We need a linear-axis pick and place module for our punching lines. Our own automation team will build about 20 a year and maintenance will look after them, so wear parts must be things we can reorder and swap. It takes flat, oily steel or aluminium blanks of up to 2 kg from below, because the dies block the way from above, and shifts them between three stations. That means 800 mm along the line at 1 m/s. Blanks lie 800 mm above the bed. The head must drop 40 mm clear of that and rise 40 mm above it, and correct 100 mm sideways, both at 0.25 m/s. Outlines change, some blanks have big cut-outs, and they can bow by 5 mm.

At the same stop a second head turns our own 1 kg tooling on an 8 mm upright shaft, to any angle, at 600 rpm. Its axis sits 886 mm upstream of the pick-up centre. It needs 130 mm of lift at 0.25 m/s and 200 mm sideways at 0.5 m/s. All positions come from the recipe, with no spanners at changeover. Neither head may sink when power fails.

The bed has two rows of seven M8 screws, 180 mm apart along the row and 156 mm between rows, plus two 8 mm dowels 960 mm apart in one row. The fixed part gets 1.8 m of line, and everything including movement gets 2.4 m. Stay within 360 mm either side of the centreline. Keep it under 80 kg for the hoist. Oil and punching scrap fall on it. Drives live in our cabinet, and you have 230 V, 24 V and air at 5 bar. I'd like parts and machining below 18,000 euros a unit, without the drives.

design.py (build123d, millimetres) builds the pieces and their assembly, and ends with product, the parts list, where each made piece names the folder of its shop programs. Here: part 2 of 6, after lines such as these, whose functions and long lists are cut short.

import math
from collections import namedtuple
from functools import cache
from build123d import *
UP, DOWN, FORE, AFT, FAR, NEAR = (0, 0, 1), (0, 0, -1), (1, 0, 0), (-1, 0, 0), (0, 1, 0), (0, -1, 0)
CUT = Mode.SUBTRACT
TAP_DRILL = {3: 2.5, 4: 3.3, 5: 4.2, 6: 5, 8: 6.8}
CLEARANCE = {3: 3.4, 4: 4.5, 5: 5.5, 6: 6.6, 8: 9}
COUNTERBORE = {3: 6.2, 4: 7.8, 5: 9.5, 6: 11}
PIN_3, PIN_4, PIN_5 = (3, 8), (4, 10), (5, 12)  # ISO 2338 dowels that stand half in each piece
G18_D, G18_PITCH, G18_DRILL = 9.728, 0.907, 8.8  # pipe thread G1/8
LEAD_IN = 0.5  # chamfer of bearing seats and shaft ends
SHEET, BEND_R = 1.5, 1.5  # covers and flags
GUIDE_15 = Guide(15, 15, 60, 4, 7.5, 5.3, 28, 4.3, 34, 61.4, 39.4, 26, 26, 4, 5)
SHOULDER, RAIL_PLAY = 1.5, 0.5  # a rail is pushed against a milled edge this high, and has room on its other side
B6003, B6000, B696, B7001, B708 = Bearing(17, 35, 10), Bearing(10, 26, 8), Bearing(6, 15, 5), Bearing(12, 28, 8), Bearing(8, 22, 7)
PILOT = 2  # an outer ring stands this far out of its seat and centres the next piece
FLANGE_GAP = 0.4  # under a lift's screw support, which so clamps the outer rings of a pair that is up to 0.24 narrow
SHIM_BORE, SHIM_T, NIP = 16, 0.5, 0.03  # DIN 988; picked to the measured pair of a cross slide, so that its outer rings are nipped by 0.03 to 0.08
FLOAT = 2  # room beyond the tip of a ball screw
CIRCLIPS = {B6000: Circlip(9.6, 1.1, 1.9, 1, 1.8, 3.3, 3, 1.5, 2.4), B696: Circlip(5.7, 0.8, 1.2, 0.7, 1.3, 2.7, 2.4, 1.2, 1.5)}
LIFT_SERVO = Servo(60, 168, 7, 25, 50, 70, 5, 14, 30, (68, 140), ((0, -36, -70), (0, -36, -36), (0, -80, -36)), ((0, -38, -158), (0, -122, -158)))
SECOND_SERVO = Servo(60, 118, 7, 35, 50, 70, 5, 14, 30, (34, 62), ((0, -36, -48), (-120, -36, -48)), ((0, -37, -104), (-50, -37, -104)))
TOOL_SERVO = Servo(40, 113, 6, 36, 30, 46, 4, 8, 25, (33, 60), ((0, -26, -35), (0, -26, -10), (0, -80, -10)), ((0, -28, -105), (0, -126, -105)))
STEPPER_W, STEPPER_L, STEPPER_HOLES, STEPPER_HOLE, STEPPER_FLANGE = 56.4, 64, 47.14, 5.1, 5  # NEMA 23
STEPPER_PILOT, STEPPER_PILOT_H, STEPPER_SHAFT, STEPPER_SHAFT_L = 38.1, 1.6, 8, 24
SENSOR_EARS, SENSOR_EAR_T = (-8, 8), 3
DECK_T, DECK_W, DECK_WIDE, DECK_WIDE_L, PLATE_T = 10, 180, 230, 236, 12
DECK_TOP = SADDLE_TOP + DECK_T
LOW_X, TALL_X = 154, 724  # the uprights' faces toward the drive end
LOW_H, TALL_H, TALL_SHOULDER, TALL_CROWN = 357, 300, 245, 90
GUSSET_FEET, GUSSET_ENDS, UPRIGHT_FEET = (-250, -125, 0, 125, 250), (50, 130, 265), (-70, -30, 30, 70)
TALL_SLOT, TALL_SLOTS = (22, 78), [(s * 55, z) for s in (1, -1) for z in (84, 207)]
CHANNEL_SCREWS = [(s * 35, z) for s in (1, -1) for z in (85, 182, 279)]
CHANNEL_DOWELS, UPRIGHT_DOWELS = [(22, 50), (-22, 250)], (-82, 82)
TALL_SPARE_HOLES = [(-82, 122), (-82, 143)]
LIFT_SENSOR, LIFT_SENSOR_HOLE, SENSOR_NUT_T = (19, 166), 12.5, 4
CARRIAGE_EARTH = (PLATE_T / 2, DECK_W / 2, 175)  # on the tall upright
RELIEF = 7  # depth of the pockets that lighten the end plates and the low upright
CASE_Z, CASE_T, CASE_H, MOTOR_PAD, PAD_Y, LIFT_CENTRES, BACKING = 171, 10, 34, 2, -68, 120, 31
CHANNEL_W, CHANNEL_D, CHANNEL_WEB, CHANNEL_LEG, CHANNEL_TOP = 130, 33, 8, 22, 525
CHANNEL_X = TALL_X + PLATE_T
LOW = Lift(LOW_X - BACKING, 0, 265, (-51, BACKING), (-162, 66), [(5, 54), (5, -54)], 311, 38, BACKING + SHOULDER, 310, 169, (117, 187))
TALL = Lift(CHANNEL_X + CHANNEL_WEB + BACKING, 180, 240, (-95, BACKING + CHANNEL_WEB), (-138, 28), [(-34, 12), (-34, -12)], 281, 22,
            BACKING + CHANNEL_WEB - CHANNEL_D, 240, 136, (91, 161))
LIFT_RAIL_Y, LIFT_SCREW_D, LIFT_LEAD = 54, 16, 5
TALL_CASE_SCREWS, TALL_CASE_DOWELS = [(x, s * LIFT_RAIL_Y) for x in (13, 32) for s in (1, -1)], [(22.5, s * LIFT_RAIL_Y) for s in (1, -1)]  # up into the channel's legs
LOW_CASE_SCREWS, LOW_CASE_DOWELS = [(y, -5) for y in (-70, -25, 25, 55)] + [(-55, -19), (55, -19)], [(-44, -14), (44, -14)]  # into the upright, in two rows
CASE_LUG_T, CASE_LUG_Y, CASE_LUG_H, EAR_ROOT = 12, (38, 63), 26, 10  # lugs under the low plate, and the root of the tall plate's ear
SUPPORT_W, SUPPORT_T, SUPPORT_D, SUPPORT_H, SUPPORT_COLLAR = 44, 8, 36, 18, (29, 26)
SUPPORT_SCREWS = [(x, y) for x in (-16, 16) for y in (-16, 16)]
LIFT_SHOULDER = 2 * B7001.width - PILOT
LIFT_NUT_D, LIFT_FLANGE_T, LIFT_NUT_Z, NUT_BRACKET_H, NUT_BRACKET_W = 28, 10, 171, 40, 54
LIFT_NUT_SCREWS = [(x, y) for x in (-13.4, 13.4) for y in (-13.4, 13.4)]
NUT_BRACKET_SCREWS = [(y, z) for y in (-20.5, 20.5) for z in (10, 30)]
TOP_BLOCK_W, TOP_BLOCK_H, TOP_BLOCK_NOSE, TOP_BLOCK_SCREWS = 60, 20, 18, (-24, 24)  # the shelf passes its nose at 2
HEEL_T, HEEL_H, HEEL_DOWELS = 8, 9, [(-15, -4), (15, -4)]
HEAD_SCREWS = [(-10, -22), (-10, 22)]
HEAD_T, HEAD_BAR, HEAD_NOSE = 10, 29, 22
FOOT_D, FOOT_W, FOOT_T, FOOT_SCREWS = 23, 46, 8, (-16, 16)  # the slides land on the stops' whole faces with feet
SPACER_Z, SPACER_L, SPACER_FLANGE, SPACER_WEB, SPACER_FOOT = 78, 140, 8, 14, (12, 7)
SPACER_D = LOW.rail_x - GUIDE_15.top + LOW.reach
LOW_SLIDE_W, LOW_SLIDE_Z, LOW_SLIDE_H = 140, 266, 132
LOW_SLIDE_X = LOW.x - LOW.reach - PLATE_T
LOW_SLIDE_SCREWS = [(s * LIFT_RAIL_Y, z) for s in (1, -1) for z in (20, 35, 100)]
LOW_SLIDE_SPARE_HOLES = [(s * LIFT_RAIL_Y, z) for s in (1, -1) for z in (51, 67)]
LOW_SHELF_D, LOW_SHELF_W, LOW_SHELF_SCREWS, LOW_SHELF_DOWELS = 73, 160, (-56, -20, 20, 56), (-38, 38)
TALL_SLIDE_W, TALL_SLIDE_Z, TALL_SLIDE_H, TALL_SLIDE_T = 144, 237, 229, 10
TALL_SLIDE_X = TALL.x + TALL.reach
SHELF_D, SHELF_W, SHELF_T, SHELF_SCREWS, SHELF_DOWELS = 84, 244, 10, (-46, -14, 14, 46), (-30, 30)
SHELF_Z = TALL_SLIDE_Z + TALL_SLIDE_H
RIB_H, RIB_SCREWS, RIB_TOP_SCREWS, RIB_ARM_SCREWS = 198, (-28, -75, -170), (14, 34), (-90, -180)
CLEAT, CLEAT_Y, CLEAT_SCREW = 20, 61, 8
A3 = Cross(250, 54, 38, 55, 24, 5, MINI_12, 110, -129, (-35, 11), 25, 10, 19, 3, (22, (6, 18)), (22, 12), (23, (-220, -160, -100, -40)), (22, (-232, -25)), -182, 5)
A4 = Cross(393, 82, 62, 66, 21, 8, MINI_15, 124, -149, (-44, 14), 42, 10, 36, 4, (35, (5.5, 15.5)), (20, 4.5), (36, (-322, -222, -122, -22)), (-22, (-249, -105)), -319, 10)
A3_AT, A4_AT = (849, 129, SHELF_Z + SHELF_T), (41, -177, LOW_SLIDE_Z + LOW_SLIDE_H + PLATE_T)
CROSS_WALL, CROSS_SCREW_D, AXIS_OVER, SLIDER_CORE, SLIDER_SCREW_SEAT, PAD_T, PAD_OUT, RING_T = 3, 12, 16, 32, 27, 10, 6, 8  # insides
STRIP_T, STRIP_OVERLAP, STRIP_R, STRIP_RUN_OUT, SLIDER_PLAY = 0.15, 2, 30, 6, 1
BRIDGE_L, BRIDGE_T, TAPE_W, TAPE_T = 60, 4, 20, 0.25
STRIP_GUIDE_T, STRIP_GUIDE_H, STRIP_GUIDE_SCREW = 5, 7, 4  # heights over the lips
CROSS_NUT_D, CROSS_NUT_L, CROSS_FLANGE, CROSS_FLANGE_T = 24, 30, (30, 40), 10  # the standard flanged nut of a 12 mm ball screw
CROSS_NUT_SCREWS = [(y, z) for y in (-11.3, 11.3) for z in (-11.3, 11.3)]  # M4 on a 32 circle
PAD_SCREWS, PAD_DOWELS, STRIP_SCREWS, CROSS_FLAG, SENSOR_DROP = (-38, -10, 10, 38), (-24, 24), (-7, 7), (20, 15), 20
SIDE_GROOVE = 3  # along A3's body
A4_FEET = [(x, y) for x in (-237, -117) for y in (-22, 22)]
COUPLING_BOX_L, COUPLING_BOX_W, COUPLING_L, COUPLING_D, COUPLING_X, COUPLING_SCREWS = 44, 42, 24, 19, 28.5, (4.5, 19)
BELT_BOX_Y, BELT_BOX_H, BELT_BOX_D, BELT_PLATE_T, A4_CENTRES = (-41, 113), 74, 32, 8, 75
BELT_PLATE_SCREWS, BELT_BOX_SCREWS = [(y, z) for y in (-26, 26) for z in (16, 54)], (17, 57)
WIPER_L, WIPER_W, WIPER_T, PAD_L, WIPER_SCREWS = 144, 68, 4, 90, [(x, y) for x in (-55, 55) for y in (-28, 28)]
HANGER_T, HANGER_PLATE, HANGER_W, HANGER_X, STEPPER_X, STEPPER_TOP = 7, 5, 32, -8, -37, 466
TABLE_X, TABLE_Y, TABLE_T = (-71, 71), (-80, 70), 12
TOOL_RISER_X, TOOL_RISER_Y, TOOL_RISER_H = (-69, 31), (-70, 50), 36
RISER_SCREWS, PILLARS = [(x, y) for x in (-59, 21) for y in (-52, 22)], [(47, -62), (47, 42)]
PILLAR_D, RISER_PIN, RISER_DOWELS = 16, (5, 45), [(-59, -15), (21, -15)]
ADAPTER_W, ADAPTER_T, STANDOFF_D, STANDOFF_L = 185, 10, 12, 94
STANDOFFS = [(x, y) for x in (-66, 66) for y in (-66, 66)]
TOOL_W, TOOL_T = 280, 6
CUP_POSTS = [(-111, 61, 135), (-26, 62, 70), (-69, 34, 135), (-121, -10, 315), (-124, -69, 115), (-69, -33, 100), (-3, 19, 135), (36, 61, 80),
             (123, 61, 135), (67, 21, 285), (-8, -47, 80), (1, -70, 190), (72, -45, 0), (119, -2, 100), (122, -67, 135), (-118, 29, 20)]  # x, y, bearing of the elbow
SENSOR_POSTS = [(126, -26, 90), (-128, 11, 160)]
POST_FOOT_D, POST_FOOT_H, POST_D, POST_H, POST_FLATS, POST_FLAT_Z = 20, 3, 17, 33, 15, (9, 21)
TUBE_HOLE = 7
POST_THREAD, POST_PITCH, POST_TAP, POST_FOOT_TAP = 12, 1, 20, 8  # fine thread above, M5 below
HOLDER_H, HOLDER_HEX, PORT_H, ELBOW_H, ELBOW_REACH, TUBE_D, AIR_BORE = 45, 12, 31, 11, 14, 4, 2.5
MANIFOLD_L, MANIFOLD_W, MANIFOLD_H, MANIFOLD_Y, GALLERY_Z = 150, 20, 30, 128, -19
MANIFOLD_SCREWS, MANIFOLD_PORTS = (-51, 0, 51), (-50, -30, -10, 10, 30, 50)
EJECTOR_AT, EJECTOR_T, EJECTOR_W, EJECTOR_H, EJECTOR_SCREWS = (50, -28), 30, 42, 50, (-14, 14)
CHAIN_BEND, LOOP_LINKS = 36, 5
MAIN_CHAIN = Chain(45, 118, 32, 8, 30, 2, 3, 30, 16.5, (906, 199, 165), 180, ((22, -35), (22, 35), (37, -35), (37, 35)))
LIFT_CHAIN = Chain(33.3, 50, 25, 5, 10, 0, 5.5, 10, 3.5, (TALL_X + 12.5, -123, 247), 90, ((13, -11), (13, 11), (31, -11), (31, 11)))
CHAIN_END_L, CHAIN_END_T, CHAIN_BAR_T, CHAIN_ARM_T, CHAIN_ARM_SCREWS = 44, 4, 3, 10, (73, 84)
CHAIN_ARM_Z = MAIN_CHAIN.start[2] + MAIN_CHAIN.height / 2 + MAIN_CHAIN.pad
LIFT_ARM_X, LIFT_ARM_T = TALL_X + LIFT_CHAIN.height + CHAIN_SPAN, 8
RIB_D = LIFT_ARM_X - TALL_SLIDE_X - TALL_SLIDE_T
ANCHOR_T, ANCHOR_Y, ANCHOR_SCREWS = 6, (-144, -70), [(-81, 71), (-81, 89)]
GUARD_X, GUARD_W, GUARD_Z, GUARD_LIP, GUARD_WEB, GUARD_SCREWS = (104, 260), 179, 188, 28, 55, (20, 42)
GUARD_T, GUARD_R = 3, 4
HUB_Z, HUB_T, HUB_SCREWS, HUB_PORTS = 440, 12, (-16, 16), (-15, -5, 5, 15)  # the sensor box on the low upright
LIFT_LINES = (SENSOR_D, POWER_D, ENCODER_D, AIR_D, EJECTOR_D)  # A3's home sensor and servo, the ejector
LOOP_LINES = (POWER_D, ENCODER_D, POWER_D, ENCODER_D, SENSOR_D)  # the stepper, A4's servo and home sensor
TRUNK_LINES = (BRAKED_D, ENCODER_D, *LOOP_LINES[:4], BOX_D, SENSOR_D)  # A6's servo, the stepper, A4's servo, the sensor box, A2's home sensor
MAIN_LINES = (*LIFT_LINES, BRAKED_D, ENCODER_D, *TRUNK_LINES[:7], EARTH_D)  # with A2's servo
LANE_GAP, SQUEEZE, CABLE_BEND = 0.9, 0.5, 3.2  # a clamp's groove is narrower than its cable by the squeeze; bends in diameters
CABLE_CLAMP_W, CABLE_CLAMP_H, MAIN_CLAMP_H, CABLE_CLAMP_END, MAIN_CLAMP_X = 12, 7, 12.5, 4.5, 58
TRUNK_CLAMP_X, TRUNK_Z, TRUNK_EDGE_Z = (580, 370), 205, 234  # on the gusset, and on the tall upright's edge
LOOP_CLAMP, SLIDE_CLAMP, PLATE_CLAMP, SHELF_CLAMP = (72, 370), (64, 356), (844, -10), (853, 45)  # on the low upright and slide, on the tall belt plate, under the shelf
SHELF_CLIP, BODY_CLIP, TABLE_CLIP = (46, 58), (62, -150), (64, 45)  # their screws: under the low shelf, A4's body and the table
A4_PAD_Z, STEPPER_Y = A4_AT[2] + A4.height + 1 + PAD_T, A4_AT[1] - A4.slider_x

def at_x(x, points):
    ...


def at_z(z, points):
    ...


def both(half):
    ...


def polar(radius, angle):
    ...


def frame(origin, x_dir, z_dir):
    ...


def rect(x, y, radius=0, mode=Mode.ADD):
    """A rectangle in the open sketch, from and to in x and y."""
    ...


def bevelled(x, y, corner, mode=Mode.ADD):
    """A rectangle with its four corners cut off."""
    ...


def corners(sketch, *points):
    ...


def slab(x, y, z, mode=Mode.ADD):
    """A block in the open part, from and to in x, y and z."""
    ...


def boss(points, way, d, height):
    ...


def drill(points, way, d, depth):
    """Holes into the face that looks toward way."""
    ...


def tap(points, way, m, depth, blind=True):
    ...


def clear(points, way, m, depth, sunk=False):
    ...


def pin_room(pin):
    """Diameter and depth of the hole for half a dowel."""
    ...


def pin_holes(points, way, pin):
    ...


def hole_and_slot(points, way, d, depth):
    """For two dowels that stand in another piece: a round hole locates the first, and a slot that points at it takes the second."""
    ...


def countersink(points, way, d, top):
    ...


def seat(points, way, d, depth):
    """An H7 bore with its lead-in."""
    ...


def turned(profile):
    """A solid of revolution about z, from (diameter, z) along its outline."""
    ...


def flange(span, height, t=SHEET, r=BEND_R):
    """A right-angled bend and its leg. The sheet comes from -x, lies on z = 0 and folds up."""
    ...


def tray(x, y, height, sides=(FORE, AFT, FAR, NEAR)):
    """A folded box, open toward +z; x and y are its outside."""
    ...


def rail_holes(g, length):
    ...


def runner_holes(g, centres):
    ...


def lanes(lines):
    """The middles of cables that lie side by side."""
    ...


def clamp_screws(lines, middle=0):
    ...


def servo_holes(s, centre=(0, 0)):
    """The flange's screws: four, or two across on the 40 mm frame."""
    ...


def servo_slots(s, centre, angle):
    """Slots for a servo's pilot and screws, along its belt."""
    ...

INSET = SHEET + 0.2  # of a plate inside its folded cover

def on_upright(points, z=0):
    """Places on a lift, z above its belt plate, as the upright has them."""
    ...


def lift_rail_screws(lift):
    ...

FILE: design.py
def upright_holes(outside, way):
    tap([(PLATE_T / 2, y, 0) for y in UPRIGHT_FEET], DOWN, 5, 13)
    pin_holes([(PLATE_T / 2, y, 0) for y in UPRIGHT_DOWELS], DOWN, PIN_5)
    clear([(outside, 0, z) for z in GUSSET_ENDS], way, 5, PLATE_T, sunk=True)
    drill(at_x(0, [LIFT_SENSOR]), AFT, LIFT_SENSOR_HOLE, PLATE_T)


LOW_TOP_SCREWS = on_upright([(y, TOP_BLOCK_H / 2) for y in TOP_BLOCK_SCREWS], LOW.top)


def make_low_upright():
    rail = GUIDE_15.width / 2
    with BuildPart() as part:
        with BuildSketch(Plane.YZ) as face:
            rect(both(DECK_W / 2), (0, LOW_H))
            chamfer(face.vertices().group_by(Axis.Y)[-1], 12)
        extrude(amount=PLATE_T)
        with BuildSketch(Plane.YZ.offset(PLATE_T)):  # pockets at the back
            for z in ((38, LIFT_SENSOR[1] - 16), (LIFT_SENSOR[1] + 16, LOW_H - 32)):
                rect((12, LIFT_RAIL_Y - 9), z, 9)
            mirror(about=Plane.YZ)
        extrude(amount=-RELIEF, mode=CUT)
        with BuildSketch(Plane.YZ):  # rail seats; the far one's outer edge is the datum
            for y in ((-LIFT_RAIL_Y - rail - RAIL_PLAY, rail + RAIL_PLAY - LIFT_RAIL_Y), (LIFT_RAIL_Y - rail - RAIL_PLAY, LIFT_RAIL_Y + rail)):
                rect(y, (CASE_Z + 6 - DECK_TOP, LOW_H + 20), 6.5)
        extrude(amount=SHOULDER, mode=CUT)
        upright_holes(0, AFT)
        clear(at_x(PLATE_T, on_upright(LOW_CASE_SCREWS)), FORE, 5, PLATE_T, sunk=True)
        hole_and_slot(at_x(0, on_upright(LOW_CASE_DOWELS)), AFT, *pin_room(PIN_5))
        hole_and_slot(at_x(0, on_upright(HEEL_DOWELS, LOW.top)), AFT, *pin_room(PIN_4))
        tap(at_x(0, on_upright(lift_rail_screws(LOW))), AFT, 4, PLATE_T, blind=False)
        tap([(PLATE_T, LOOP_CLAMP[0], z - DECK_TOP) for z in clamp_screws(LOOP_LINES, LOOP_CLAMP[1])], FORE, 4, 8)
        clear(at_x(PLATE_T, LOW_TOP_SCREWS), FORE, 5, PLATE_T)
        tap([(PLATE_T / 2, DECK_W / 2, z - DECK_TOP) for z in [GUARD_Z + h for h in GUARD_SCREWS] + [HUB_Z + h for h in HUB_SCREWS]], FAR, 4, 10)
    return part.part


TALL_ARM_SCREWS = [(y, CHAIN_ARM_Z + CHAIN_ARM_T / 2 - DECK_TOP) for y in CHAIN_ARM_SCREWS]


def make_tall_upright():
    side = DECK_W / 2
    with BuildPart() as part:
        with BuildSketch(Plane.YZ):
            Polygon((-side, 0), (side, 0), (side, TALL_SHOULDER), (TALL_CROWN / 2, TALL_H), (-TALL_CROWN / 2, TALL_H), (-side, TALL_SHOULDER), align=None)
            with Locations(*TALL_SLOTS):
                RectangleRounded(*TALL_SLOT, 8.5, mode=CUT)
        extrude(amount=PLATE_T)
        upright_holes(PLATE_T, FORE)
        pin_holes(at_x(PLATE_T, CHANNEL_DOWELS), FORE, PIN_5)
        tap(at_x(0, CHANNEL_SCREWS), AFT, 8, PLATE_T, blind=False)
        tap(at_x(0, ANCHOR_SCREWS + TALL_SPARE_HOLES), AFT, 4, PLATE_T, blind=False)
        clear(at_x(0, TALL_ARM_SCREWS), AFT, 5, PLATE_T)
        tap([CARRIAGE_EARTH] + [(PLATE_T / 2, side, z - DECK_TOP) for z in clamp_screws(TRUNK_LINES, TRUNK_EDGE_Z)], FAR, 4, 9)
    return part.part


# ---------------------------------------------------------------- A2 and A6, the lifts

CHANNEL_TIES = [(y, DECK_TOP + z - CASE_Z) for y, z in CHANNEL_SCREWS]
CHANNEL_TOP_SCREWS = [(y, TALL.top + TOP_BLOCK_H / 2) for y in TOP_BLOCK_SCREWS]
CHANNEL_PINS, CHANNEL_TOP_PINS = [(y, DECK_TOP + z - CASE_Z) for y, z in CHANNEL_DOWELS], [(y, TALL.top + z) for y, z in HEEL_DOWELS]
CHANNEL_FOOT_PINS = [(TALL.case_x[1] - x, y, 0) for x, y in TALL_CASE_DOWELS]


def make_lift_channel():
    top = CHANNEL_TOP - CASE_Z
    with BuildPart() as part:
        slab((0, CHANNEL_D), both(CHANNEL_W / 2), (0, top))
        slab((CHANNEL_WEB, CHANNEL_D), both(CHANNEL_W / 2 - CHANNEL_LEG), (0, top), CUT)
        slab((CHANNEL_D, CHANNEL_D + SHOULDER), (LIFT_RAIL_Y + GUIDE_15.width / 2, CHANNEL_W / 2), (0, top))  # the far rail's datum
        clear(at_x(CHANNEL_WEB, CHANNEL_TIES), FORE, 8, CHANNEL_WEB)
        hole_and_slot(at_x(0, CHANNEL_PINS), AFT, PIN_5[0], CHANNEL_WEB)
        hole_and_slot(at_x(0, CHANNEL_TOP_PINS), AFT, PIN_4[0], CHANNEL_WEB)
        tap([(TALL.case_x[1] - x, y, 0) for x, y in TALL_CASE_SCREWS], DOWN, 6, 17)
        pin_holes(CHANNEL_FOOT_PINS, DOWN, PIN_5)
        clear(at_x(0, CHANNEL_TOP_SCREWS), AFT, 5, CHANNEL_WEB, sunk=True)
        tap(at_x(CHANNEL_D, lift_rail_screws(TALL)), FORE, 4, 12)
        drill([(0, LIFT_SENSOR[0], DECK_TOP + LIFT_SENSOR[1] - CASE_Z)], AFT, LIFT_SENSOR_HOLE, CHANNEL_WEB)
        tap([(0, y, top - 15) for y in both(39)], AFT, 4, CHANNEL_WEB, blind=False)
        tap([(CHANNEL_D / 2, y, top) for y in both(LIFT_RAIL_Y)], UP, 4, 8)
        tap([(19, -CHANNEL_W / 2, top - z) for z in (54, 63, 75)], NEAR, 3, 6)
    return part.part


def lift_motor(lift):
    return polar(LIFT_CENTRES, lift.motor_angle)


def pan_screws(lift, inset=0):
    """Each screw of the belt pan, and the way it faces."""
    (x0, _), (y0, y1), z = lift.case_x, lift.case_y, -CASE_T / 2 - 1
    return [((x0 + inset, y1 - 24, z), AFT), ((-40, y0 + inset, z), NEAR), ((-40, y1 - inset, z), FAR)]


def belt_plate(lift):
    (x0, x1), (y0, y1) = lift.case_x, lift.case_y
    with BuildPart() as part:
        with BuildSketch(Plane.XY.offset(-CASE_T)):
            rect((x0 + SHEET, x1), (y0 + SHEET, y1 - SHEET))
            servo_slots(LIFT_SERVO, lift_motor(lift), lift.motor_angle)
        extrude(amount=CASE_T + MOTOR_PAD)
        slab((x0, x1), (PAD_Y, y1), (0, MOTOR_PAD), CUT)
        seat([(0, 0, 0)], UP, B7001.outside, PILOT)
        drill([(0, 0, 0)], UP, B7001.outside - 5, CASE_T)
        tap(at_z(0, SUPPORT_SCREWS + lift.stops), UP, 4, CASE_T, blind=False)
        for point, way in pan_screws(lift, SHEET):
            tap([point], way, 3, 6)
    return part.part


def make_low_belt_plate():
    with BuildPart() as part:
        add(belt_plate(LOW))
        for s in (1, -1):
            slab((BACKING - CASE_LUG_T, BACKING), [s * y for y in CASE_LUG_Y], (-CASE_LUG_H, -CASE_T))
        tap(at_x(BACKING, LOW_CASE_SCREWS), FORE, 5, CASE_LUG_T)
        pin_holes(at_x(BACKING, LOW_CASE_DOWELS), FORE, PIN_5)
    return part.part


def make_tall_belt_plate():
    back, edge = TALL.case_x[1], TALL.case_y[1] - SHEET
    with BuildPart() as part:
        add(belt_plate(TALL))
        with BuildSketch() as ear:  # under the channel's near leg
            Polygon((-EAR_ROOT, edge - 1), (back, edge - 1), (back, CHANNEL_W / 2), (0, CHANNEL_W / 2), (0, edge), (-EAR_ROOT, edge), align=None)
            fillet(corners(ear, (0, edge)), EAR_ROOT - 1)
        extrude(amount=-CASE_T)
        clear(at_z(0, TALL_CASE_SCREWS), UP, 6, CASE_T)
        hole_and_slot(at_z(0, TALL_CASE_DOWELS), UP, PIN_5[0], CASE_T)
        tap([(TALL.x - x, -PLATE_CLAMP[1], 0) for x in clamp_screws(LIFT_LINES, PLATE_CLAMP[0])], UP, 4, CASE_T, blind=False)
    return part.part


def belt_pan(lift):
    with BuildPart() as part:
        add(tray(lift.case_x, lift.case_y, CASE_H, (AFT, FAR, NEAR)))
        for (x, y, z), way in pan_screws(lift):
            clear([(x, y, z + CASE_H)], way, 3, SHEET)
    return part.part


def make_low_belt_pan():
    return belt_pan(LOW)


def make_tall_belt_pan():
    with BuildPart() as part:
        add(belt_pan(TALL))
        slab((-EAR_ROOT, TALL.case_x[1]), (0, TALL.case_y[1]), (CASE_H - CASE_T - 0.5, CASE_H), CUT)  # for the plate's ear
    return part.part


def make_screw_support():
    with BuildPart() as part:
        with BuildSketch(Plane.XY.offset(FLANGE_GAP)):
            bevelled(both(SUPPORT_W / 2), both(SUPPORT_W / 2), 3)
        extrude(amount=SUPPORT_T - FLANGE_GAP)
        boss([(0, 0, SUPPORT_T)], UP, SUPPORT_D, SUPPORT_H - SUPPORT_T)
        boss([(0, 0, SUPPORT_T)], UP, SUPPORT_COLLAR[0], SUPPORT_COLLAR[1] - SUPPORT_T)
        seat([(0, 0, FLANGE_GAP)], DOWN, B7001.outside, LIFT_SHOULDER - FLANGE_GAP)
        drill([(0, 0, 0)], DOWN, B7001.outside - 5, SUPPORT_COLLAR[1])
        clear(at_z(SUPPORT_T, SUPPORT_SCREWS), UP, 4, SUPPORT_T)
    return part.part


def nut_bracket(lift):
    """Its screws in the slide are tightened last, with the slide run down to the fixed bearing"""
    with BuildPart() as part:
        with BuildSketch() as plan:
            rect((-lift.reach, 21), both(NUT_BRACKET_W / 2))
            chamfer(plan.vertices().group_by(Axis.X)[-1], 2)
        extrude(amount=NUT_BRACKET_H)
        seat([(0, 0, 0)], DOWN, LIFT_NUT_D, NUT_BRACKET_H)
        tap(at_z(0, LIFT_NUT_SCREWS), DOWN, 5, 12)
        tap(at_x(-lift.reach, NUT_BRACKET_SCREWS), AFT, 5, 12)
    return part.part


def make_low_nut_bracket():
    return nut_bracket(LOW)


def make_tall_nut_bracket():
    return nut_bracket(TALL)


def free_journal(b):
    """A floating bearing and its circlip."""
    return b.width + CIRCLIPS[b].groove_w + CIRCLIPS[b].collar


def make_top_block():
    with BuildPart() as part:
        slab((-TOP_BLOCK_NOSE, BACKING), both(TOP_BLOCK_W / 2), (0, TOP_BLOCK_H))
        slab((BACKING - HEEL_T, BACKING), both(TOP_BLOCK_W / 2), (-HEEL_H, 0))
        seat([(0, 0, 0)], DOWN, B6000.outside, free_journal(B6000) + FLOAT)
        clear(at_z(0, HEAD_SCREWS), DOWN, 4, TOP_BLOCK_H)
        tap([(BACKING, y, TOP_BLOCK_H / 2) for y in TOP_BLOCK_SCREWS], FORE, 5, 20)
        pin_holes(at_x(BACKING, HEEL_DOWELS), FORE, PIN_4)
    return part.part


def make_head_plate():
    back = BACKING + PLATE_T
    with BuildPart() as part:
        with BuildSketch() as plan:
            rect((back - HEAD_BAR, back), both(DECK_W / 2))
            rect((-HEAD_NOSE, back), both(TOP_BLOCK_W / 2 + 1))
            fillet(corners(plan, *[(back - HEAD_BAR, y) for y in both(TOP_BLOCK_W / 2 + 1)]), 4.5)  # inside corners
        extrude(amount=HEAD_T)
        chamfer(part.edges().group_by(Axis.Z)[-1], 2)
        tap(at_z(0, HEAD_SCREWS), DOWN, 4, 6.5)
    return part.part


SPACER_SCREWS = runner_holes(GUIDE_15, [(0, z - SPACER_Z) for z in LOW.runners])


def make_runner_spacer():
    with BuildPart() as part:
        slab((-SPACER_FLANGE, 0), both(GUIDE_15.block_w / 2), (0, SPACER_L))
        slab((-SPACER_D, 0), both(SPACER_WEB / 2), (0, SPACER_L))
        slab((0, SPACER_FOOT[0]), both(GUIDE_15.block_w / 2), (0, SPACER_FOOT[1]))  # the foot keeps the stop off the runner's end cap
        clear(at_x(0, SPACER_SCREWS), FORE, 4, SPACER_FLANGE)
        tap([(-SPACER_D, 0, LOW_SLIDE_Z + z - CASE_Z - SPACER_Z) for y, z in LOW_SLIDE_SCREWS if y > 0], AFT, 5, 12)
    return part.part


def bracket_ties(slide_z):
    return [(y, CASE_Z + LIFT_NUT_Z + z - slide_z) for y, z in NUT_BRACKET_SCREWS]


def make_low_slide():
    with BuildPart() as part:
        with BuildSketch(Plane.YZ):
            rect(both(LOW_SLIDE_W / 2), (0, LOW_SLIDE_H), 1)
            rect(both(21), (29, 76), 6.5, CUT)
        extrude(amount=PLATE_T)
        clear(at_x(0, LOW_SLIDE_SCREWS + bracket_ties(LOW_SLIDE_Z)), AFT, 5, PLATE_T, sunk=True)
        tap(at_x(0, LOW_SLIDE_SPARE_HOLES), AFT, 5, PLATE_T, blind=False)
        tap([(PLATE_T / 2, y, LOW_SLIDE_H) for y in LOW_SHELF_SCREWS], UP, 5, 11)
        pin_holes([(PLATE_T / 2, y, LOW_SLIDE_H) for y in LOW_SHELF_DOWELS], UP, PIN_4)
        tap([(0, SLIDE_CLAMP[0], z - LOW_SLIDE_Z) for z in clamp_screws(LOOP_LINES, SLIDE_CLAMP[1])], AFT, 4, PLATE_T, blind=False)
    return part.part


def seat_dowels(c):
    return [(x, c.seat_dowels[0]) for x in c.seat_dowels[1]]


LOW_SHELF_FEET, LOW_SHELF_PINS = ([(A4_AT[0] + y - LOW_SLIDE_X, A4_AT[1] - x) for x, y in points] for points in (A4_FEET, seat_dowels(A4)))

def make_low_shelf():
    with BuildPart() as part:
        with BuildSketch():
            rect((PLATE_T - LOW_SHELF_D, PLATE_T), both(LOW_SHELF_W / 2), 2)
            rect((PLATE_T - LOW_SHELF_D + 14, -8), both(44), 9, CUT)
        extrude(amount=PLATE_T)
        clear([(PLATE_T / 2, y, PLATE_T) for y in LOW_SHELF_SCREWS], UP, 5, PLATE_T, sunk=True)
        clear(at_z(0, LOW_SHELF_FEET), DOWN, 5, PLATE_T, sunk=True)
        drill(at_z(0, LOW_SHELF_PINS), DOWN, PIN_4[0], PLATE_T)
        hole_and_slot([(PLATE_T / 2, y, 0) for y in LOW_SHELF_DOWELS], DOWN, PIN_4[0], PLATE_T)
        tap([(SHELF_CLIP[0] - LOW_SLIDE_X, SHELF_CLIP[1], 0)], DOWN, 4, PLATE_T, blind=False)
    return part.part


TALL_RUNNER_SCREWS = runner_holes(GUIDE_15, [(y, CASE_Z + z - TALL_SLIDE_Z) for y in both(LIFT_RAIL_Y) for z in TALL.runners])
TALL_RIB_SCREWS = [(0, TALL_SLIDE_H + z) for z in RIB_SCREWS]
TALL_CLEAT_SCREWS = [(y, TALL_SLIDE_H - CLEAT - 4) for y in both(CLEAT_Y)]


def make_tall_slide():
    with BuildPart() as part:
        with BuildSketch(Plane.YZ):
            rect(both(TALL_SLIDE_W / 2), (0, TALL_SLIDE_H))
            for y in ((-48, -14), (14, 48)):
                rect(y, (148, TALL_SLIDE_H - 20), 9, CUT)
        extrude(amount=TALL_SLIDE_T)
        clear(at_x(0, TALL_RUNNER_SCREWS), AFT, 4, TALL_SLIDE_T)
        clear(at_x(0, bracket_ties(TALL_SLIDE_Z)), AFT, 5, TALL_SLIDE_T)
        clear(at_x(0, TALL_RIB_SCREWS + TALL_CLEAT_SCREWS), AFT, 5, TALL_SLIDE_T, sunk=True)
        tap([(TALL_SLIDE_T / 2, y, TALL_SLIDE_H) for y in SHELF_SCREWS], UP, 5, 13)
        pin_holes([(TALL_SLIDE_T / 2, y, TALL_SLIDE_H) for y in SHELF_DOWELS], UP, PIN_4)
        tap([(TALL_SLIDE_T / 2, y, 0) for y in FOOT_SCREWS], DOWN, 4, 11)
    return part.part


def make_slide_foot():
    with BuildPart() as part:
        slab((0, FOOT_D), both(FOOT_W / 2), (-FOOT_T, 0))
        clear([(TALL_SLIDE_T / 2, y, -FOOT_T) for y in FOOT_SCREWS], DOWN, 4, FOOT_T, sunk=True)
    return part.part


def make_shelf_rib():
    with BuildPart() as part:
        with BuildSketch(Plane.XZ):
            rect((0, RIB_D), (-RIB_H, 0))
            rect((9, RIB_D - 9), (-158, -102), 9, CUT)
        extrude(amount=PLATE_T / 2, both=True)
        tap([(0, 0, z) for z in RIB_SCREWS], AFT, 5, 13)
        tap([(x, 0, 0) for x in RIB_TOP_SCREWS], UP, 5, 13)
        tap([(RIB_D, 0, z) for z in RIB_ARM_SCREWS], FORE, 5, 10)
    return part.part


def make_shelf_cleat():
    with BuildPart() as part:
        with BuildSketch(Plane.XZ) as side:
            rect((0, CLEAT), (-CLEAT - 12, 0))
            chamfer(corners(side, (CLEAT, -CLEAT - 12)), 3)
        extrude(amount=CLEAT / 2 - 2, both=True)
        tap([(0, 0, -CLEAT - 4)], AFT, 5, 13)
        tap([(CLEAT_SCREW, 0, 0)], UP, 5, 13)
    return part.part


def cross_mounts(c):
    return [(x, y) for x in c.mounts[1] for y in both(c.mounts[0])]


SHELF_TIES = ([(TALL_SLIDE_T / 2, y) for y in SHELF_SCREWS] + [(TALL_SLIDE_T + x, 0) for x in RIB_TOP_SCREWS]
              + [(TALL_SLIDE_T + CLEAT_SCREW, y) for y in both(CLEAT_Y)])
SHELF_FEET, SHELF_PINS = ([(A3_AT[0] - y - TALL_SLIDE_X, A3_AT[1] + x) for x, y in points] for points in (cross_mounts(A3), seat_dowels(A3)))


def make_shelf():
    with BuildPart() as part:
        with BuildSketch():
            bevelled((-2, SHELF_D - 2), both(SHELF_W / 2), 5)
        extrude(amount=SHELF_T)
        clear(at_z(SHELF_T, SHELF_TIES), UP, 5, SHELF_T, sunk=True)
        tap(at_z(SHELF_T, SHELF_FEET), UP, 3, SHELF_T, blind=False)
        drill(at_z(SHELF_T, SHELF_PINS), UP, PIN_4[0], SHELF_T)
        hole_and_slot([(TALL_SLIDE_T / 2, y, SHELF_T) for y in SHELF_DOWELS], UP, PIN_4[0], SHELF_T)
        tap([(x - TALL_SLIDE_X, SHELF_CLAMP[1], SHELF_T) for x in clamp_screws(LIFT_LINES, SHELF_CLAMP[0])], UP, 4, SHELF_T, blind=False)
    return part.part


# ---------------------------------------------------------------- A3 and A4, the cross slides

def axis_height(c):
    return c.floor + c.guide.top + AXIS_OVER


def cross_ports(c):
    return [(y, z) for y in both(c.ports[0]) for z in c.ports[1]]


def cross_dowels(c):
    return [(y, c.dowels[1]) for y in both(c.dowels[0])]


def slot_half(c):
    return c.strip / 2 - STRIP_OVERLAP


def pad_y(c):
    return (c.strip / 2 + SLIDER_PLAY + c.upper / 2 + PAD_OUT) / 2


def cross_rail_screws(c):
    return [(x - c.length / 2, 0) for x in rail_holes(c.guide, c.length - 4)]


def cross_section(c):
    inner = c.upper / 2 - CROSS_WALL
    with BuildSketch() as section:
        rect((0, c.width / 2), (0, c.floor + SHOULDER))
        rect((inner, c.width / 2), (0, c.ledge))
        Polygon((inner, 0), (c.upper / 2, 0), (c.upper / 2, c.height - 1), (c.upper / 2 - 1, c.height), (inner, c.height), align=None)
        rect((slot_half(c), inner), (c.height - CROSS_WALL, c.height))
        if c is A3:
            rect((c.width / 2 - 1, c.width / 2), [c.ledge / 2 + z for z in both(SIDE_GROOVE / 2)], mode=CUT)
        mirror(about=Plane.YZ)
        rect((-c.guide.width / 2 - RAIL_PLAY, c.guide.width / 2), (c.floor, c.floor + SHOULDER), mode=CUT)  # the rail's seat and datum edge
    return section.sketch


def cross_body(c):
    with BuildPart() as part:
        extrude(Plane.YZ * cross_section(c), c.length, dir=AFT)
        tap(at_z(c.floor, cross_rail_screws(c)), UP, 3, c.floor, blind=False)
        clear(at_z(c.ledge, cross_mounts(c)), UP, c.screw, c.ledge, sunk=True)
        for x, way in ((0, FORE), (-c.length, AFT)):
            tap(at_x(x, cross_ports(c)), way, c.screw, 12)
            pin_holes(at_x(x, cross_dowels(c)), way, PIN_3)
        hole_and_slot(at_z(0, seat_dowels(c)), DOWN, *pin_room(PIN_4))
        tap([(c.sensor_x + x, c.upper / 2, c.height - SENSOR_DROP) for x in SENSOR_EARS], FAR, 3, CROSS_WALL, blind=False)
        if c is A4:
            tap(at_z(0, A4_FEET), DOWN, 5, c.floor + SHOULDER, blind=False)
            tap([(A4_AT[1] - BODY_CLIP[1], BODY_CLIP[0] - A4_AT[0], 0)], DOWN, 4, c.floor + SHOULDER, blind=False)
    return part.part


def make_tool_slide_body():
    return cross_body(A3)


def make_second_slide_body():
    return cross_body(A4)


def cross_end(c):
    with BuildPart() as part:
        with BuildSketch(Plane.YZ) as face:
            rect(both(c.width / 2), (0, c.ledge))
            bevelled(both(c.upper / 2), (0, c.height), 2)
            fillet(corners(face, *[(y, c.ledge) for y in both(c.upper / 2)]), 3.5)  # inside corners
        extrude(amount=-c.end_t)
        seat([(0, 0, axis_height(c))], FORE, B696.outside, free_journal(B696) + FLOAT / 2)
        hole_and_slot(at_x(0, cross_dowels(c)), FORE, *pin_room(PIN_3))
        clear(at_x(-c.end_t, cross_ports(c)), AFT, c.screw, c.end_t, sunk=True)
        tap([(-c.end_t / 2, y, c.height) for y in STRIP_SCREWS], UP, 3, 7)
    return part.part


def make_tool_slide_end():
    return cross_end(A3)


def make_second_slide_end():
    return cross_end(A4)


COUPLING_BOX_SCREWS = [(y, axis_height(A3) + y) for y in both(15.5)]
STRIP_LAP = 5  # from the bearing block's face to the strip's screws


def cross_block(c):
    with BuildPart() as part:
        with BuildSketch(Plane.YZ) as face:
            rect(both(c.width / 2), (0, c.height))
            chamfer(face.vertices().group_by(Axis.Y)[-1], 4)
        extrude(amount=c.block_t)
        seat([(c.block_t, 0, axis_height(c))], FORE, B708.outside, 2 * B708.width + SHIM_T - PILOT)
        hole_and_slot(at_x(0, cross_dowels(c)), AFT, *pin_room(PIN_3))
        drill([(c.block_t, 0, axis_height(c))], FORE, B708.outside - 5, c.block_t)
        clear(at_x(c.block_t, cross_ports(c)), FORE, c.screw, c.block_t, sunk=True)
        tap(at_x(c.block_t, COUPLING_BOX_SCREWS if c is A3 else BELT_PLATE_SCREWS), FORE, 4, 12)
        tap([(STRIP_LAP, y, c.height) for y in STRIP_SCREWS], UP, 3, 7)
    return part.part


def make_tool_slide_block():
    return cross_block(A3)


def make_second_slide_block():
    return cross_block(A4)


def slider_top(c):
    """Of the pads, above the slider's underside."""
    return c.height + SLIDER_PLAY + PAD_T - c.floor - c.guide.top


def neck_half(c):
    return slot_half(c) - SLIDER_PLAY


def guide_screws(c):
    return both(c.upper / 2 + PAD_OUT - 4)


def pad_dowels(c):
    return list(zip(PAD_DOWELS, both(pad_y(c))))


def cross_slider(c):
    """Its neck rises through the body's slot to a bridge, which carries a pad on each side of the strip."""
    top, end, channel, runner = slider_top(c), c.slider_l / 2, c.strip / 2 + SLIDER_PLAY, c.guide.block_w / 2
    lips, core, screws = top - PAD_T - SLIDER_PLAY, max(neck_half(c), runner + SHOULDER), runner_holes(c.guide, [(x, 0) for x in c.runners])
    with BuildPart() as part:
        with BuildSketch(Plane.YZ):
            rect(both(core), (0, SLIDER_CORE))
            rect((runner, core), (-SHOULDER, 0))  # the runners' datum
            rect(both(neck_half(c)), (0, top))
            rect(both(c.upper / 2 + PAD_OUT), (top - PAD_T, top))
            rect(both(channel), (top - PAD_T + BRIDGE_T, top), mode=CUT)
        extrude(amount=end, both=True)
        with BuildSketch(Plane.XY.offset(top)):  # room for the strip's ramps
            rect((BRIDGE_L / 2, c.slider_l), both(channel), 6.5)
            mirror(about=Plane.YZ)
        extrude(amount=lips - SLIDER_PLAY - top, mode=CUT)
        seat([(end, 0, AXIS_OVER)], FORE, CROSS_NUT_D, CROSS_NUT_L + 1)
        drill([(end, 0, AXIS_OVER)], FORE, CROSS_SCREW_D + 1.5, c.slider_l)
        tap([(end, y, AXIS_OVER + z) for y, z in CROSS_NUT_SCREWS], FORE, 4, 8)
        clear(at_z(0, screws), DOWN, 3, SLIDER_CORE)
        drill(at_z(top, screws), UP, COUNTERBORE[3], top - SLIDER_SCREW_SEAT)
        tap([(x, y, top) for x in PAD_SCREWS for y in both(pad_y(c))], UP, 4, PAD_T, blind=False)
        pin_holes(at_z(top, pad_dowels(c)), UP, PIN_4)
        tap([(x, c.upper / 2 + PAD_OUT, top - PAD_T / 2) for x in both(CROSS_FLAG[0])], FAR, 3, 6)
        for way in (FORE, AFT):
            tap([(way[0] * end, y, lips + STRIP_GUIDE_SCREW) for y in guide_screws(c)], way, 3, 6.5)
        if c is A4:
            for s in (1, -1):
                slab((s * PAD_L / 2, s * end), both(c.width / 2), (top - WIPER_T, top), CUT)
            tap(at_z(top - WIPER_T, WIPER_SCREWS), UP, 3, PAD_T - WIPER_T, blind=False)
    return part.part


def make_tool_slider():
    return cross_slider(A3)


def make_second_slider():
    return cross_slider(A4)


def make_slider_cap():
    with BuildPart() as part:
        with BuildSketch():
            rect(both(WIPER_L / 2), both(WIPER_W / 2), 3)
            for s in (1, -1):
                with Locations((0, s * (A4.strip / 2 + 10))):
                    RectangleRounded(PAD_L + 6, 20, 3.5, mode=CUT)
        extrude(amount=WIPER_T)
        with BuildSketch(Plane.XY.offset(WIPER_T)):  # ribbed ends over the strip
            with Locations(*[(s * (PAD_L / 2 + 5 + 4.5 * k), 0) for s in (1, -1) for k in range(5)]):
                SlotOverall(A4.strip - 4, 2.5, rotation=90)
        extrude(amount=-1, mode=CUT)
        clear(at_z(WIPER_T, WIPER_SCREWS), UP, 3, WIPER_T)
        countersink(at_z(WIPER_T, WIPER_SCREWS), UP, CLEARANCE[3], 6.8)
    return part.part


def strip_screws(c):
    return [(x, y) for x in (-c.length - c.end_t / 2, STRIP_LAP) for y in STRIP_SCREWS]


def strip_path(c):
    """The corners of the strip's middle line, from the far end."""
    low, high, foot, crest = STRIP_T / 2, SLIDER_PLAY + BRIDGE_T + TAPE_T + STRIP_T / 2, c.slider_l / 2 - STRIP_RUN_OUT, BRIDGE_L / 2 + STRIP_RUN_OUT
    return [(-c.length - c.end_t, low), *[(c.slider_x + x, z) for x, z in ((-foot, low), (-crest, high), (crest, high), (foot, low))], (2 * STRIP_LAP, low)]


def cover_strip(c):
    """It is cut flat and springs into this wave, which travels with the slider."""
    with BuildPart() as part:
        with BuildSketch(Plane.XZ):
            with BuildLine():
                FilletPolyline(*strip_path(c), radius=STRIP_R)
            trace(line_width=STRIP_T)
        extrude(amount=c.strip / 2, both=True)
        clear(at_z(STRIP_T, strip_screws(c)), UP, 3, STRIP_T)
    return part.part


def make_tool_slide_strip():
    return cover_strip(A3)


def make_second_slide_strip():
    return cover_strip(A4)


def strip_guide(c):
    """It holds the strip down on the lips at each end of the slider, and wipes it with its outer edge."""
    with BuildPart() as part:
        slab((0, STRIP_GUIDE_T), both(c.upper / 2 + PAD_OUT), (STRIP_T, STRIP_GUIDE_H))
        chamfer(part.faces().sort_by(Axis.X)[0].edges(), LEAD_IN)
        clear([(0, y, STRIP_GUIDE_SCREW) for y in guide_screws(c)], AFT, 3, STRIP_GUIDE_T)
    return part.part


def make_tool_strip_guide():
    return strip_guide(A3)


def make_second_strip_guide():
    return strip_guide(A4)


def make_strip_clamp():
    with BuildPart() as part:
        with BuildSketch():
            RectangleRounded(8, A3.strip, 1)
        extrude(amount=SHEET)
        clear([(0, y, SHEET) for y in STRIP_SCREWS], UP, 3, SHEET)
    return part.part


def make_coupling_box():
    half = COUPLING_BOX_W / 2
    with BuildPart() as part:
        with BuildSketch(Plane.YZ):
            bevelled(both(half), both(half), 1.5)
        extrude(amount=COUPLING_BOX_L)
        seat([(0, 0, 0)], AFT, B708.outside, PILOT - NIP)
        drill([(0, 0, 0)], AFT, B708.outside - 5, COUPLING_BOX_L)
        drill([(COUPLING_BOX_L, 0, 0)], FORE, COUPLING_D + 5, COUPLING_BOX_L - 7)
        seat([(COUPLING_BOX_L, 0, 0)], FORE, TOOL_SERVO.pilot, 3.5)
        clear([(COUPLING_BOX_L, y, z - axis_height(A3)) for y, z in COUPLING_BOX_SCREWS], FORE, 4, COUPLING_BOX_L, sunk=True)
        tap([(COUPLING_BOX_L, -y, z) for y, z in servo_holes(TOOL_SERVO)], FORE, 4, 10)
        drill([(COUPLING_X - A3.block_t + x, 0, half) for x in COUPLING_SCREWS], UP, 9, half)  # for the key of the coupling
    return part.part


A4_MOTOR = (A4_CENTRES, axis_height(A4))


def make_belt_box_plate():
    with BuildPart() as part:
        with BuildSketch(Plane.YZ):
            rect((BELT_BOX_Y[0] + SHEET, BELT_BOX_Y[1] - SHEET), (INSET, BELT_BOX_H - INSET))
            servo_slots(SECOND_SERVO, A4_MOTOR, 0)
        extrude(amount=BELT_PLATE_T)
        seat([(0, 0, axis_height(A4))], AFT, B708.outside, PILOT - NIP)
        drill([(0, 0, axis_height(A4))], AFT, B708.outside - 5, BELT_PLATE_T)
        clear(at_x(BELT_PLATE_T, BELT_PLATE_SCREWS), FORE, 4, BELT_PLATE_T, sunk=True)
        tap([(BELT_PLATE_T / 2, BELT_BOX_Y[0] + SHEET, z) for z in BELT_BOX_SCREWS], NEAR, 3, 6)
        tap([(BELT_PLATE_T / 2, BELT_BOX_Y[1] - SHEET, A4_MOTOR[1])], FAR, 3, 5.5)
    return part.part


def make_belt_box():
    z = BELT_BOX_D - BELT_PLATE_T / 2
    with BuildPart() as part:
        add(tray((0, BELT_BOX_H), BELT_BOX_Y, BELT_BOX_D))
        clear([(x, BELT_BOX_Y[0], z) for x in BELT_BOX_SCREWS], NEAR, 3, SHEET)
        clear([(A4_MOTOR[1], BELT_BOX_Y[1], z)], FAR, 3, SHEET)
    return part.part


STEPPER_SCREWS = [(x, y) for x in both(STEPPER_HOLES / 2) for y in both(STEPPER_HOLES / 2)]
CLIP_CORNER = STEPPER_SCREWS[1]  # the clip's post stands away from the slide, which gives the stepper's cable loop its width
HANGER_SCREWS = [(A4_AT[0] - pad_y(A4) - HANGER_X, y) for y in PAD_SCREWS[1:3]]


def make_stepper_hanger():
    """The stepper hangs under its plate by flange and pilot; the boss on top repeats the pilot for the host's tooling, and the arm bears on the side of the slider's pad."""
    axis, top, half, pad = STEPPER_X - HANGER_X, STEPPER_TOP - A4_PAD_Z, STEPPER_W / 2, A4_AT[0] - A4.upper / 2 - PAD_OUT - HANGER_X
    sole, tip = top - HANGER_PLATE, HANGER_SCREWS[0][0] + 6
    with BuildPart() as part:
        with BuildSketch(Plane.XY.offset(sole)) as plan:
            rect((axis - half, axis + half), both(half), 4)
            rect((axis, tip), both(HANGER_W / 2))
            fillet(corners(plan, *[(axis + half, y) for y in both(HANGER_W / 2)]), 6.5)
        extrude(amount=HANGER_T - sole)
        slab((axis - half, 0), both(half), (top, HANGER_T), CUT)
        slab((pad, tip), both(half), (sole, 0), CUT)
        boss([(axis, 0, top)], UP, STEPPER_PILOT, STEPPER_PILOT_H)
        seat([(axis, 0, sole)], DOWN, STEPPER_PILOT, STEPPER_PILOT_H + 0.4)
        drill([(axis, 0, sole)], DOWN, STEPPER_SHAFT + 2, HANGER_PLATE + STEPPER_PILOT_H)
        tap([(axis + x, y, top) for x, y in STEPPER_SCREWS], UP, 4, HANGER_PLATE, blind=False)
        clear(at_z(HANGER_T, HANGER_SCREWS), UP, 4, HANGER_T)
    return part.part


# ---------------------------------------------------------------- tool

TABLE_SCREWS = [(x, y) for x in both(pad_y(A3)) for y in PAD_SCREWS[::3]]
TABLE_DOWELS = [(-y, x) for x, y in pad_dowels(A3)]
EJECTOR_TIES = [(EJECTOR_AT[0], EJECTOR_AT[1] + y) for y in EJECTOR_SCREWS]


def make_slider_table():
    with BuildPart() as part:
        with BuildSketch():
            bevelled(TABLE_X, TABLE_Y, 1)
            rect((-50, -29), (-55, 35), 9, CUT)
        extrude(amount=TABLE_T)
        clear(at_z(TABLE_T, TABLE_SCREWS + EJECTOR_TIES), UP, 4, TABLE_T, sunk=True)
        tap(at_z(TABLE_T, RISER_SCREWS + PILLARS), UP, 6, TABLE_T, blind=False)
        hole_and_slot(at_z(TABLE_T, TABLE_DOWELS), UP, PIN_4[0], TABLE_T)
        hole_and_slot(at_z(TABLE_T, RISER_DOWELS), UP, *pin_room(PIN_5))
        tap([(*TABLE_CLIP, 0)], DOWN, 4, 9)
    return part.part


def make_tool_riser():
    (x0, x1), (y0, y1) = TOOL_RISER_X, TOOL_RISER_Y
    with BuildPart() as part:
        with BuildSketch():
            bevelled(TOOL_RISER_X, TOOL_RISER_Y, 10)
            rect((x0 + 17, x1 - 17), (y0 + 7, y1 - 7), 11, CUT)
        extrude(amount=TOOL_RISER_H)
        clear(at_z(TOOL_RISER_H, RISER_SCREWS), UP, 6, TOOL_RISER_H)
        drill(at_z(TOOL_RISER_H, RISER_DOWELS), UP, RISER_PIN[0], TOOL_RISER_H)
    return part.part


def rod_profile(d, length):
    return [(d - 2 * LEAD_IN, 0), (d, LEAD_IN), (d, length - LEAD_IN), (d - 2 * LEAD_IN, length)]


def make_tool_pillar():
    with BuildPart() as part:
        add(turned([(0, 0), *rod_profile(PILLAR_D, TOOL_RISER_H), (0, TOOL_RISER_H)]))
        clear([(0, 0, 0)], DOWN, 6, TOOL_RISER_H)
    return part.part


def make_adapter_plate():
    with BuildPart() as part:
        with BuildSketch():
            bevelled(both(ADAPTER_W / 2), both(ADAPTER_W / 2), 5)
            rect((-48, 10), (-50, 72), 11, CUT)
            rect((32, 78), (-48, 28), 11, CUT)
        extrude(amount=ADAPTER_T)
        clear(at_z(ADAPTER_T, RISER_SCREWS + PILLARS), UP, 6, ADAPTER_T, sunk=True)
        clear(at_z(0, STANDOFFS), DOWN, 5, ADAPTER_T, sunk=True)
        hole_and_slot(at_z(0, RISER_DOWELS), DOWN, *pin_room(PIN_5))
    return part.part


STANDOFF_TAP = 13


def make_standoff():
    with BuildPart() as part:
        add(turned([(0, 0), *rod_profile(STANDOFF_D, STANDOFF_L), (0, STANDOFF_L)]))
        tap([(0, 0, 0)], DOWN, 5, STANDOFF_TAP)
        tap([(0, 0, STANDOFF_L)], UP, 5, STANDOFF_TAP)
    return part.part


def tube_hole(x, y, bearing):
    dx, dy = polar(HOLDER_HEX / 2 + ELBOW_H, bearing)
    return (x + dx, y + dy)


POSTS = [p[:2] for p in CUP_POSTS + SENSOR_POSTS]
SENSOR_LEAD_HOLES = [(108, -26), (-106, 8)]
GROMMETS = [tube_hole(*p) for p in CUP_POSTS] + SENSOR_LEAD_HOLES
MANIFOLD_TIES = [(x, y) for y in both(MANIFOLD_Y) for x in MANIFOLD_SCREWS]
SLOT_SINK = 3


def make_tool_plate():
    with BuildPart() as part:
        with BuildSketch():
            bevelled(both(TOOL_W / 2), both(TOOL_W / 2), 6)
            with Locations(*STANDOFFS):
                SlotCenterToCenter(20, CLEARANCE[5], mode=CUT)
            with Locations((108, 103)):
                SlotOverall(36, 6.5, mode=CUT)
        extrude(amount=TOOL_T)
        with BuildSketch(Plane.XY.offset(TOOL_T)), Locations(*STANDOFFS):
            SlotCenterToCenter(20, 10.5)
        extrude(amount=-SLOT_SINK, mode=CUT)
        clear(at_z(TOOL_T, POSTS), UP, 5, TOOL_T)
        drill(at_z(TOOL_T, GROMMETS), UP, TUBE_HOLE, TOOL_T)
        clear(at_z(TOOL_T, MANIFOLD_TIES), UP, 4, TOOL_T)
        countersink(at_z(TOOL_T, MANIFOLD_TIES), UP, CLEARANCE[4], 9)
        tap(at_z(TOOL_T, [(x, y) for x in both(131) for y in both(131)] + [(x, -92) for x in both(71)]), UP, 5, TOOL_T, blind=False)
    return part.part


POST_PROFILE = [(POST_FOOT_D - 1, 0), (POST_FOOT_D, 0.5), (POST_FOOT_D, POST_FOOT_H), (POST_D, POST_FOOT_H), (POST_D, POST_H - 1), (POST_D - 2, POST_H)]


@cache
def make_post():
    with BuildPart() as part:
        add(turned([(0, 0), *POST_PROFILE, (0, POST_H)]))
        for s in (1, -1):
            slab((s * POST_FLATS / 2, s * POST_D), both(POST_D), POST_FLAT_Z, CUT)
        tap([(0, 0, 0)], DOWN, 5, POST_FOOT_TAP)
        drill([(0, 0, POST_H)], UP, POST_THREAD, POST_TAP)
        drill([(0, 0, POST_H)], UP, POST_THREAD - POST_PITCH, POST_TAP + 2 * POST_PITCH)
    return part.part


def make_manifold():
    with BuildPart() as part:
        slab(both(MANIFOLD_L / 2), both(MANIFOLD_W / 2), (-MANIFOLD_H, 0))
        drill([(MANIFOLD_L / 2, 0, GALLERY_Z)], FORE, G18_DRILL, MANIFOLD_L)
        for x, way in ((MANIFOLD_L / 2, FORE), (-MANIFOLD_L / 2, AFT)):
            drill([(x, 0, GALLERY_Z)], way, G18_D, 9)
        for points, way in (([(x, 0, -MANIFOLD_H) for x in MANIFOLD_PORTS], DOWN), ([(0, MANIFOLD_W / 2, GALLERY_Z)], FAR)):
            drill(points, way, 5, 5.2)
            drill(points, way, TAP_DRILL[5], MANIFOLD_W / 2)
        tap([(x, 0, 0) for x in MANIFOLD_SCREWS], UP, 4, 8)
    return part.part


# ---------------------------------------------------------------- chain brackets

def chain_bends(c, shift=0):
    """The bend at each pin, when the loop has rolled on by shift links."""
    def sharp(k):
        return CHAIN_BEND * max(0, min(k + 0.5, c.loop + shift + LOOP_LINKS) - max(k - 0.5, c.loop + shift))

    ease = (c.loop + shift) % 1 / 4 if c is MAIN_CHAIN else 0  # the main loop keeps its height as it rolls
    return [sharp(k) + ease * (sharp(k - 1) - 2 * sharp(k) + sharp(k + 1)) for k in range(c.links + 1)]


def chain_frames(c):
    """One frame a pin, with x along the link that starts there and z toward the inside of the loop."""
    turn = 1 if c is MAIN_CHAIN else -1
    frames, (x, y, z), heading = [], c.start, c.heading
    for bend in chain_bends(c):
        heading += turn * bend
        (dx, dz), (nx, nz) = polar(1, heading), polar(1, heading + 90 * turn)
        frames.append(frame((x, y, z), (dx, 0, dz), (nx, 0, nz)))
        x, z = x + c.pitch * dx, z + c.pitch * dz
    return frames


MAIN_FRAMES, LIFT_FRAMES = chain_frames(MAIN_CHAIN), chain_frames(LIFT_CHAIN)
CHAIN_ARM_TIES = [(MAIN_CHAIN.start[0] + x - CHANNEL_X, MAIN_CHAIN.start[1] + y) for x, y in MAIN_CHAIN.holes]
ANCHOR_TIES = [(LIFT_CHAIN.start[1] + y, LIFT_CHAIN.start[2] - x - DECK_TOP) for x, y in LIFT_CHAIN.holes]
LIFT_ARM_TIES = [(LIFT_CHAIN.start[1] + y, LIFT_FRAMES[-1].position.Z - x - SHELF_Z) for x, y in LIFT_CHAIN.holes]


def make_chain_arm():
    (x, y, _), side = MAIN_CHAIN.start, MAIN_CHAIN.width / 2 + 2
    clamp = x + MAIN_CLAMP_X - CHANNEL_X
    root, end = CHAIN_ARM_TIES[0][0] - 7, clamp + CABLE_CLAMP_W / 2
    with BuildPart() as part:
        with BuildSketch() as plan:
            rect((0, 36), (CHANNEL_W / 2 + 2, y - side + 24))
            rect((0, end), (y - side, y - side + 24))
            rect((root, end), (y - side, y + side))
            fillet(corners(plan, (36, y - side), (root, y - side + 24)), 11)
            rect((root + 8, end - 8), (y - 27, y + 27), 9, CUT)
        extrude(amount=CHAIN_ARM_T)
        tap([(0, y, CHAIN_ARM_T / 2) for y in CHAIN_ARM_SCREWS], AFT, 5, 15)
        tap(at_z(CHAIN_ARM_T, CHAIN_ARM_TIES + [(clamp, s) for s in clamp_screws(MAIN_LINES, y)]), UP, 4, CHAIN_ARM_T, blind=False)
    return part.part


def make_chain_anchor():
    with BuildPart() as part:
        with BuildSketch(Plane.YZ):
            rect(ANCHOR_Y, (ANCHOR_SCREWS[0][1] - 9, ANCHOR_SCREWS[1][1] + 9), 2)
        extrude(amount=-ANCHOR_T)
        clear(at_x(0, ANCHOR_SCREWS), FORE, 4, ANCHOR_T)
        tap(at_x(0, ANCHOR_TIES), FORE, 4, ANCHOR_T, blind=False)
    return part.part


def make_lift_chain_arm():
    with BuildPart() as part:
        with BuildSketch(Plane.YZ) as face:
            Polygon((12, -RIB_H), (12, -71), (-90, -71), (-97, -78), (-97, -160), (-144, -160), (-144, -RIB_H), align=None)
            fillet(corners(face, (-97, -160)), 9)
        extrude(amount=LIFT_ARM_T)
        drill([(0, -49, -82)], AFT, 9, LIFT_ARM_T)
        clear([(0, 0, z) for z in RIB_ARM_SCREWS], AFT, 5, LIFT_ARM_T)
        tap(at_x(0, LIFT_ARM_TIES), AFT, 4, LIFT_ARM_T, blind=False)
    return part.part


def make_chain_guard():
    t, bend, middle, length = GUARD_T, GUARD_R + GUARD_T, sum(GUARD_X) / 2 - LOW_X, GUARD_X[1] - GUARD_X[0]
    with BuildPart() as part:
        slab((middle - length / 2, middle + length / 2), (bend, GUARD_W - bend), (0, t))
        with Locations(frame((middle, bend, 0), NEAR, UP)):
            add(flange(length, GUARD_WEB, t, GUARD_R))
        with Locations(frame((middle, GUARD_W - bend, t), FAR, DOWN)):
            add(flange(length, GUARD_LIP, t, GUARD_R))
        clear([(PLATE_T / 2, 0, z) for z in GUARD_SCREWS], NEAR, 4, t)
    return part.part

def cable_clamp(lines, height):
    """One of two like halves, which two screws draw shut on the cables."""
    screws = clamp_screws(lines)
    with BuildPart() as part:
        with BuildSketch():
            rect(both(CABLE_CLAMP_W / 2), both(screws[1] + CABLE_CLAMP_END), 2)
        extrude(amount=-height)
        for y, d in zip(lanes(lines), lines):
            drill([(CABLE_CLAMP_W / 2, y, 0)], FORE, d - SQUEEZE, CABLE_CLAMP_W)
        clear([(0, y, 0) for y in screws], UP, 4, height)
    return part.part


def make_main_cable_clamp():
    return cable_clamp(MAIN_LINES, MAIN_CLAMP_H)


def make_lift_cable_clamp():
    return cable_clamp(LIFT_LINES, CABLE_CLAMP_H)


def make_trunk_cable_clamp():
    return cable_clamp(TRUNK_LINES, CABLE_CLAMP_H)


def make_loop_cable_clamp():
    return cable_clamp(LOOP_LINES, CABLE_CLAMP_H)
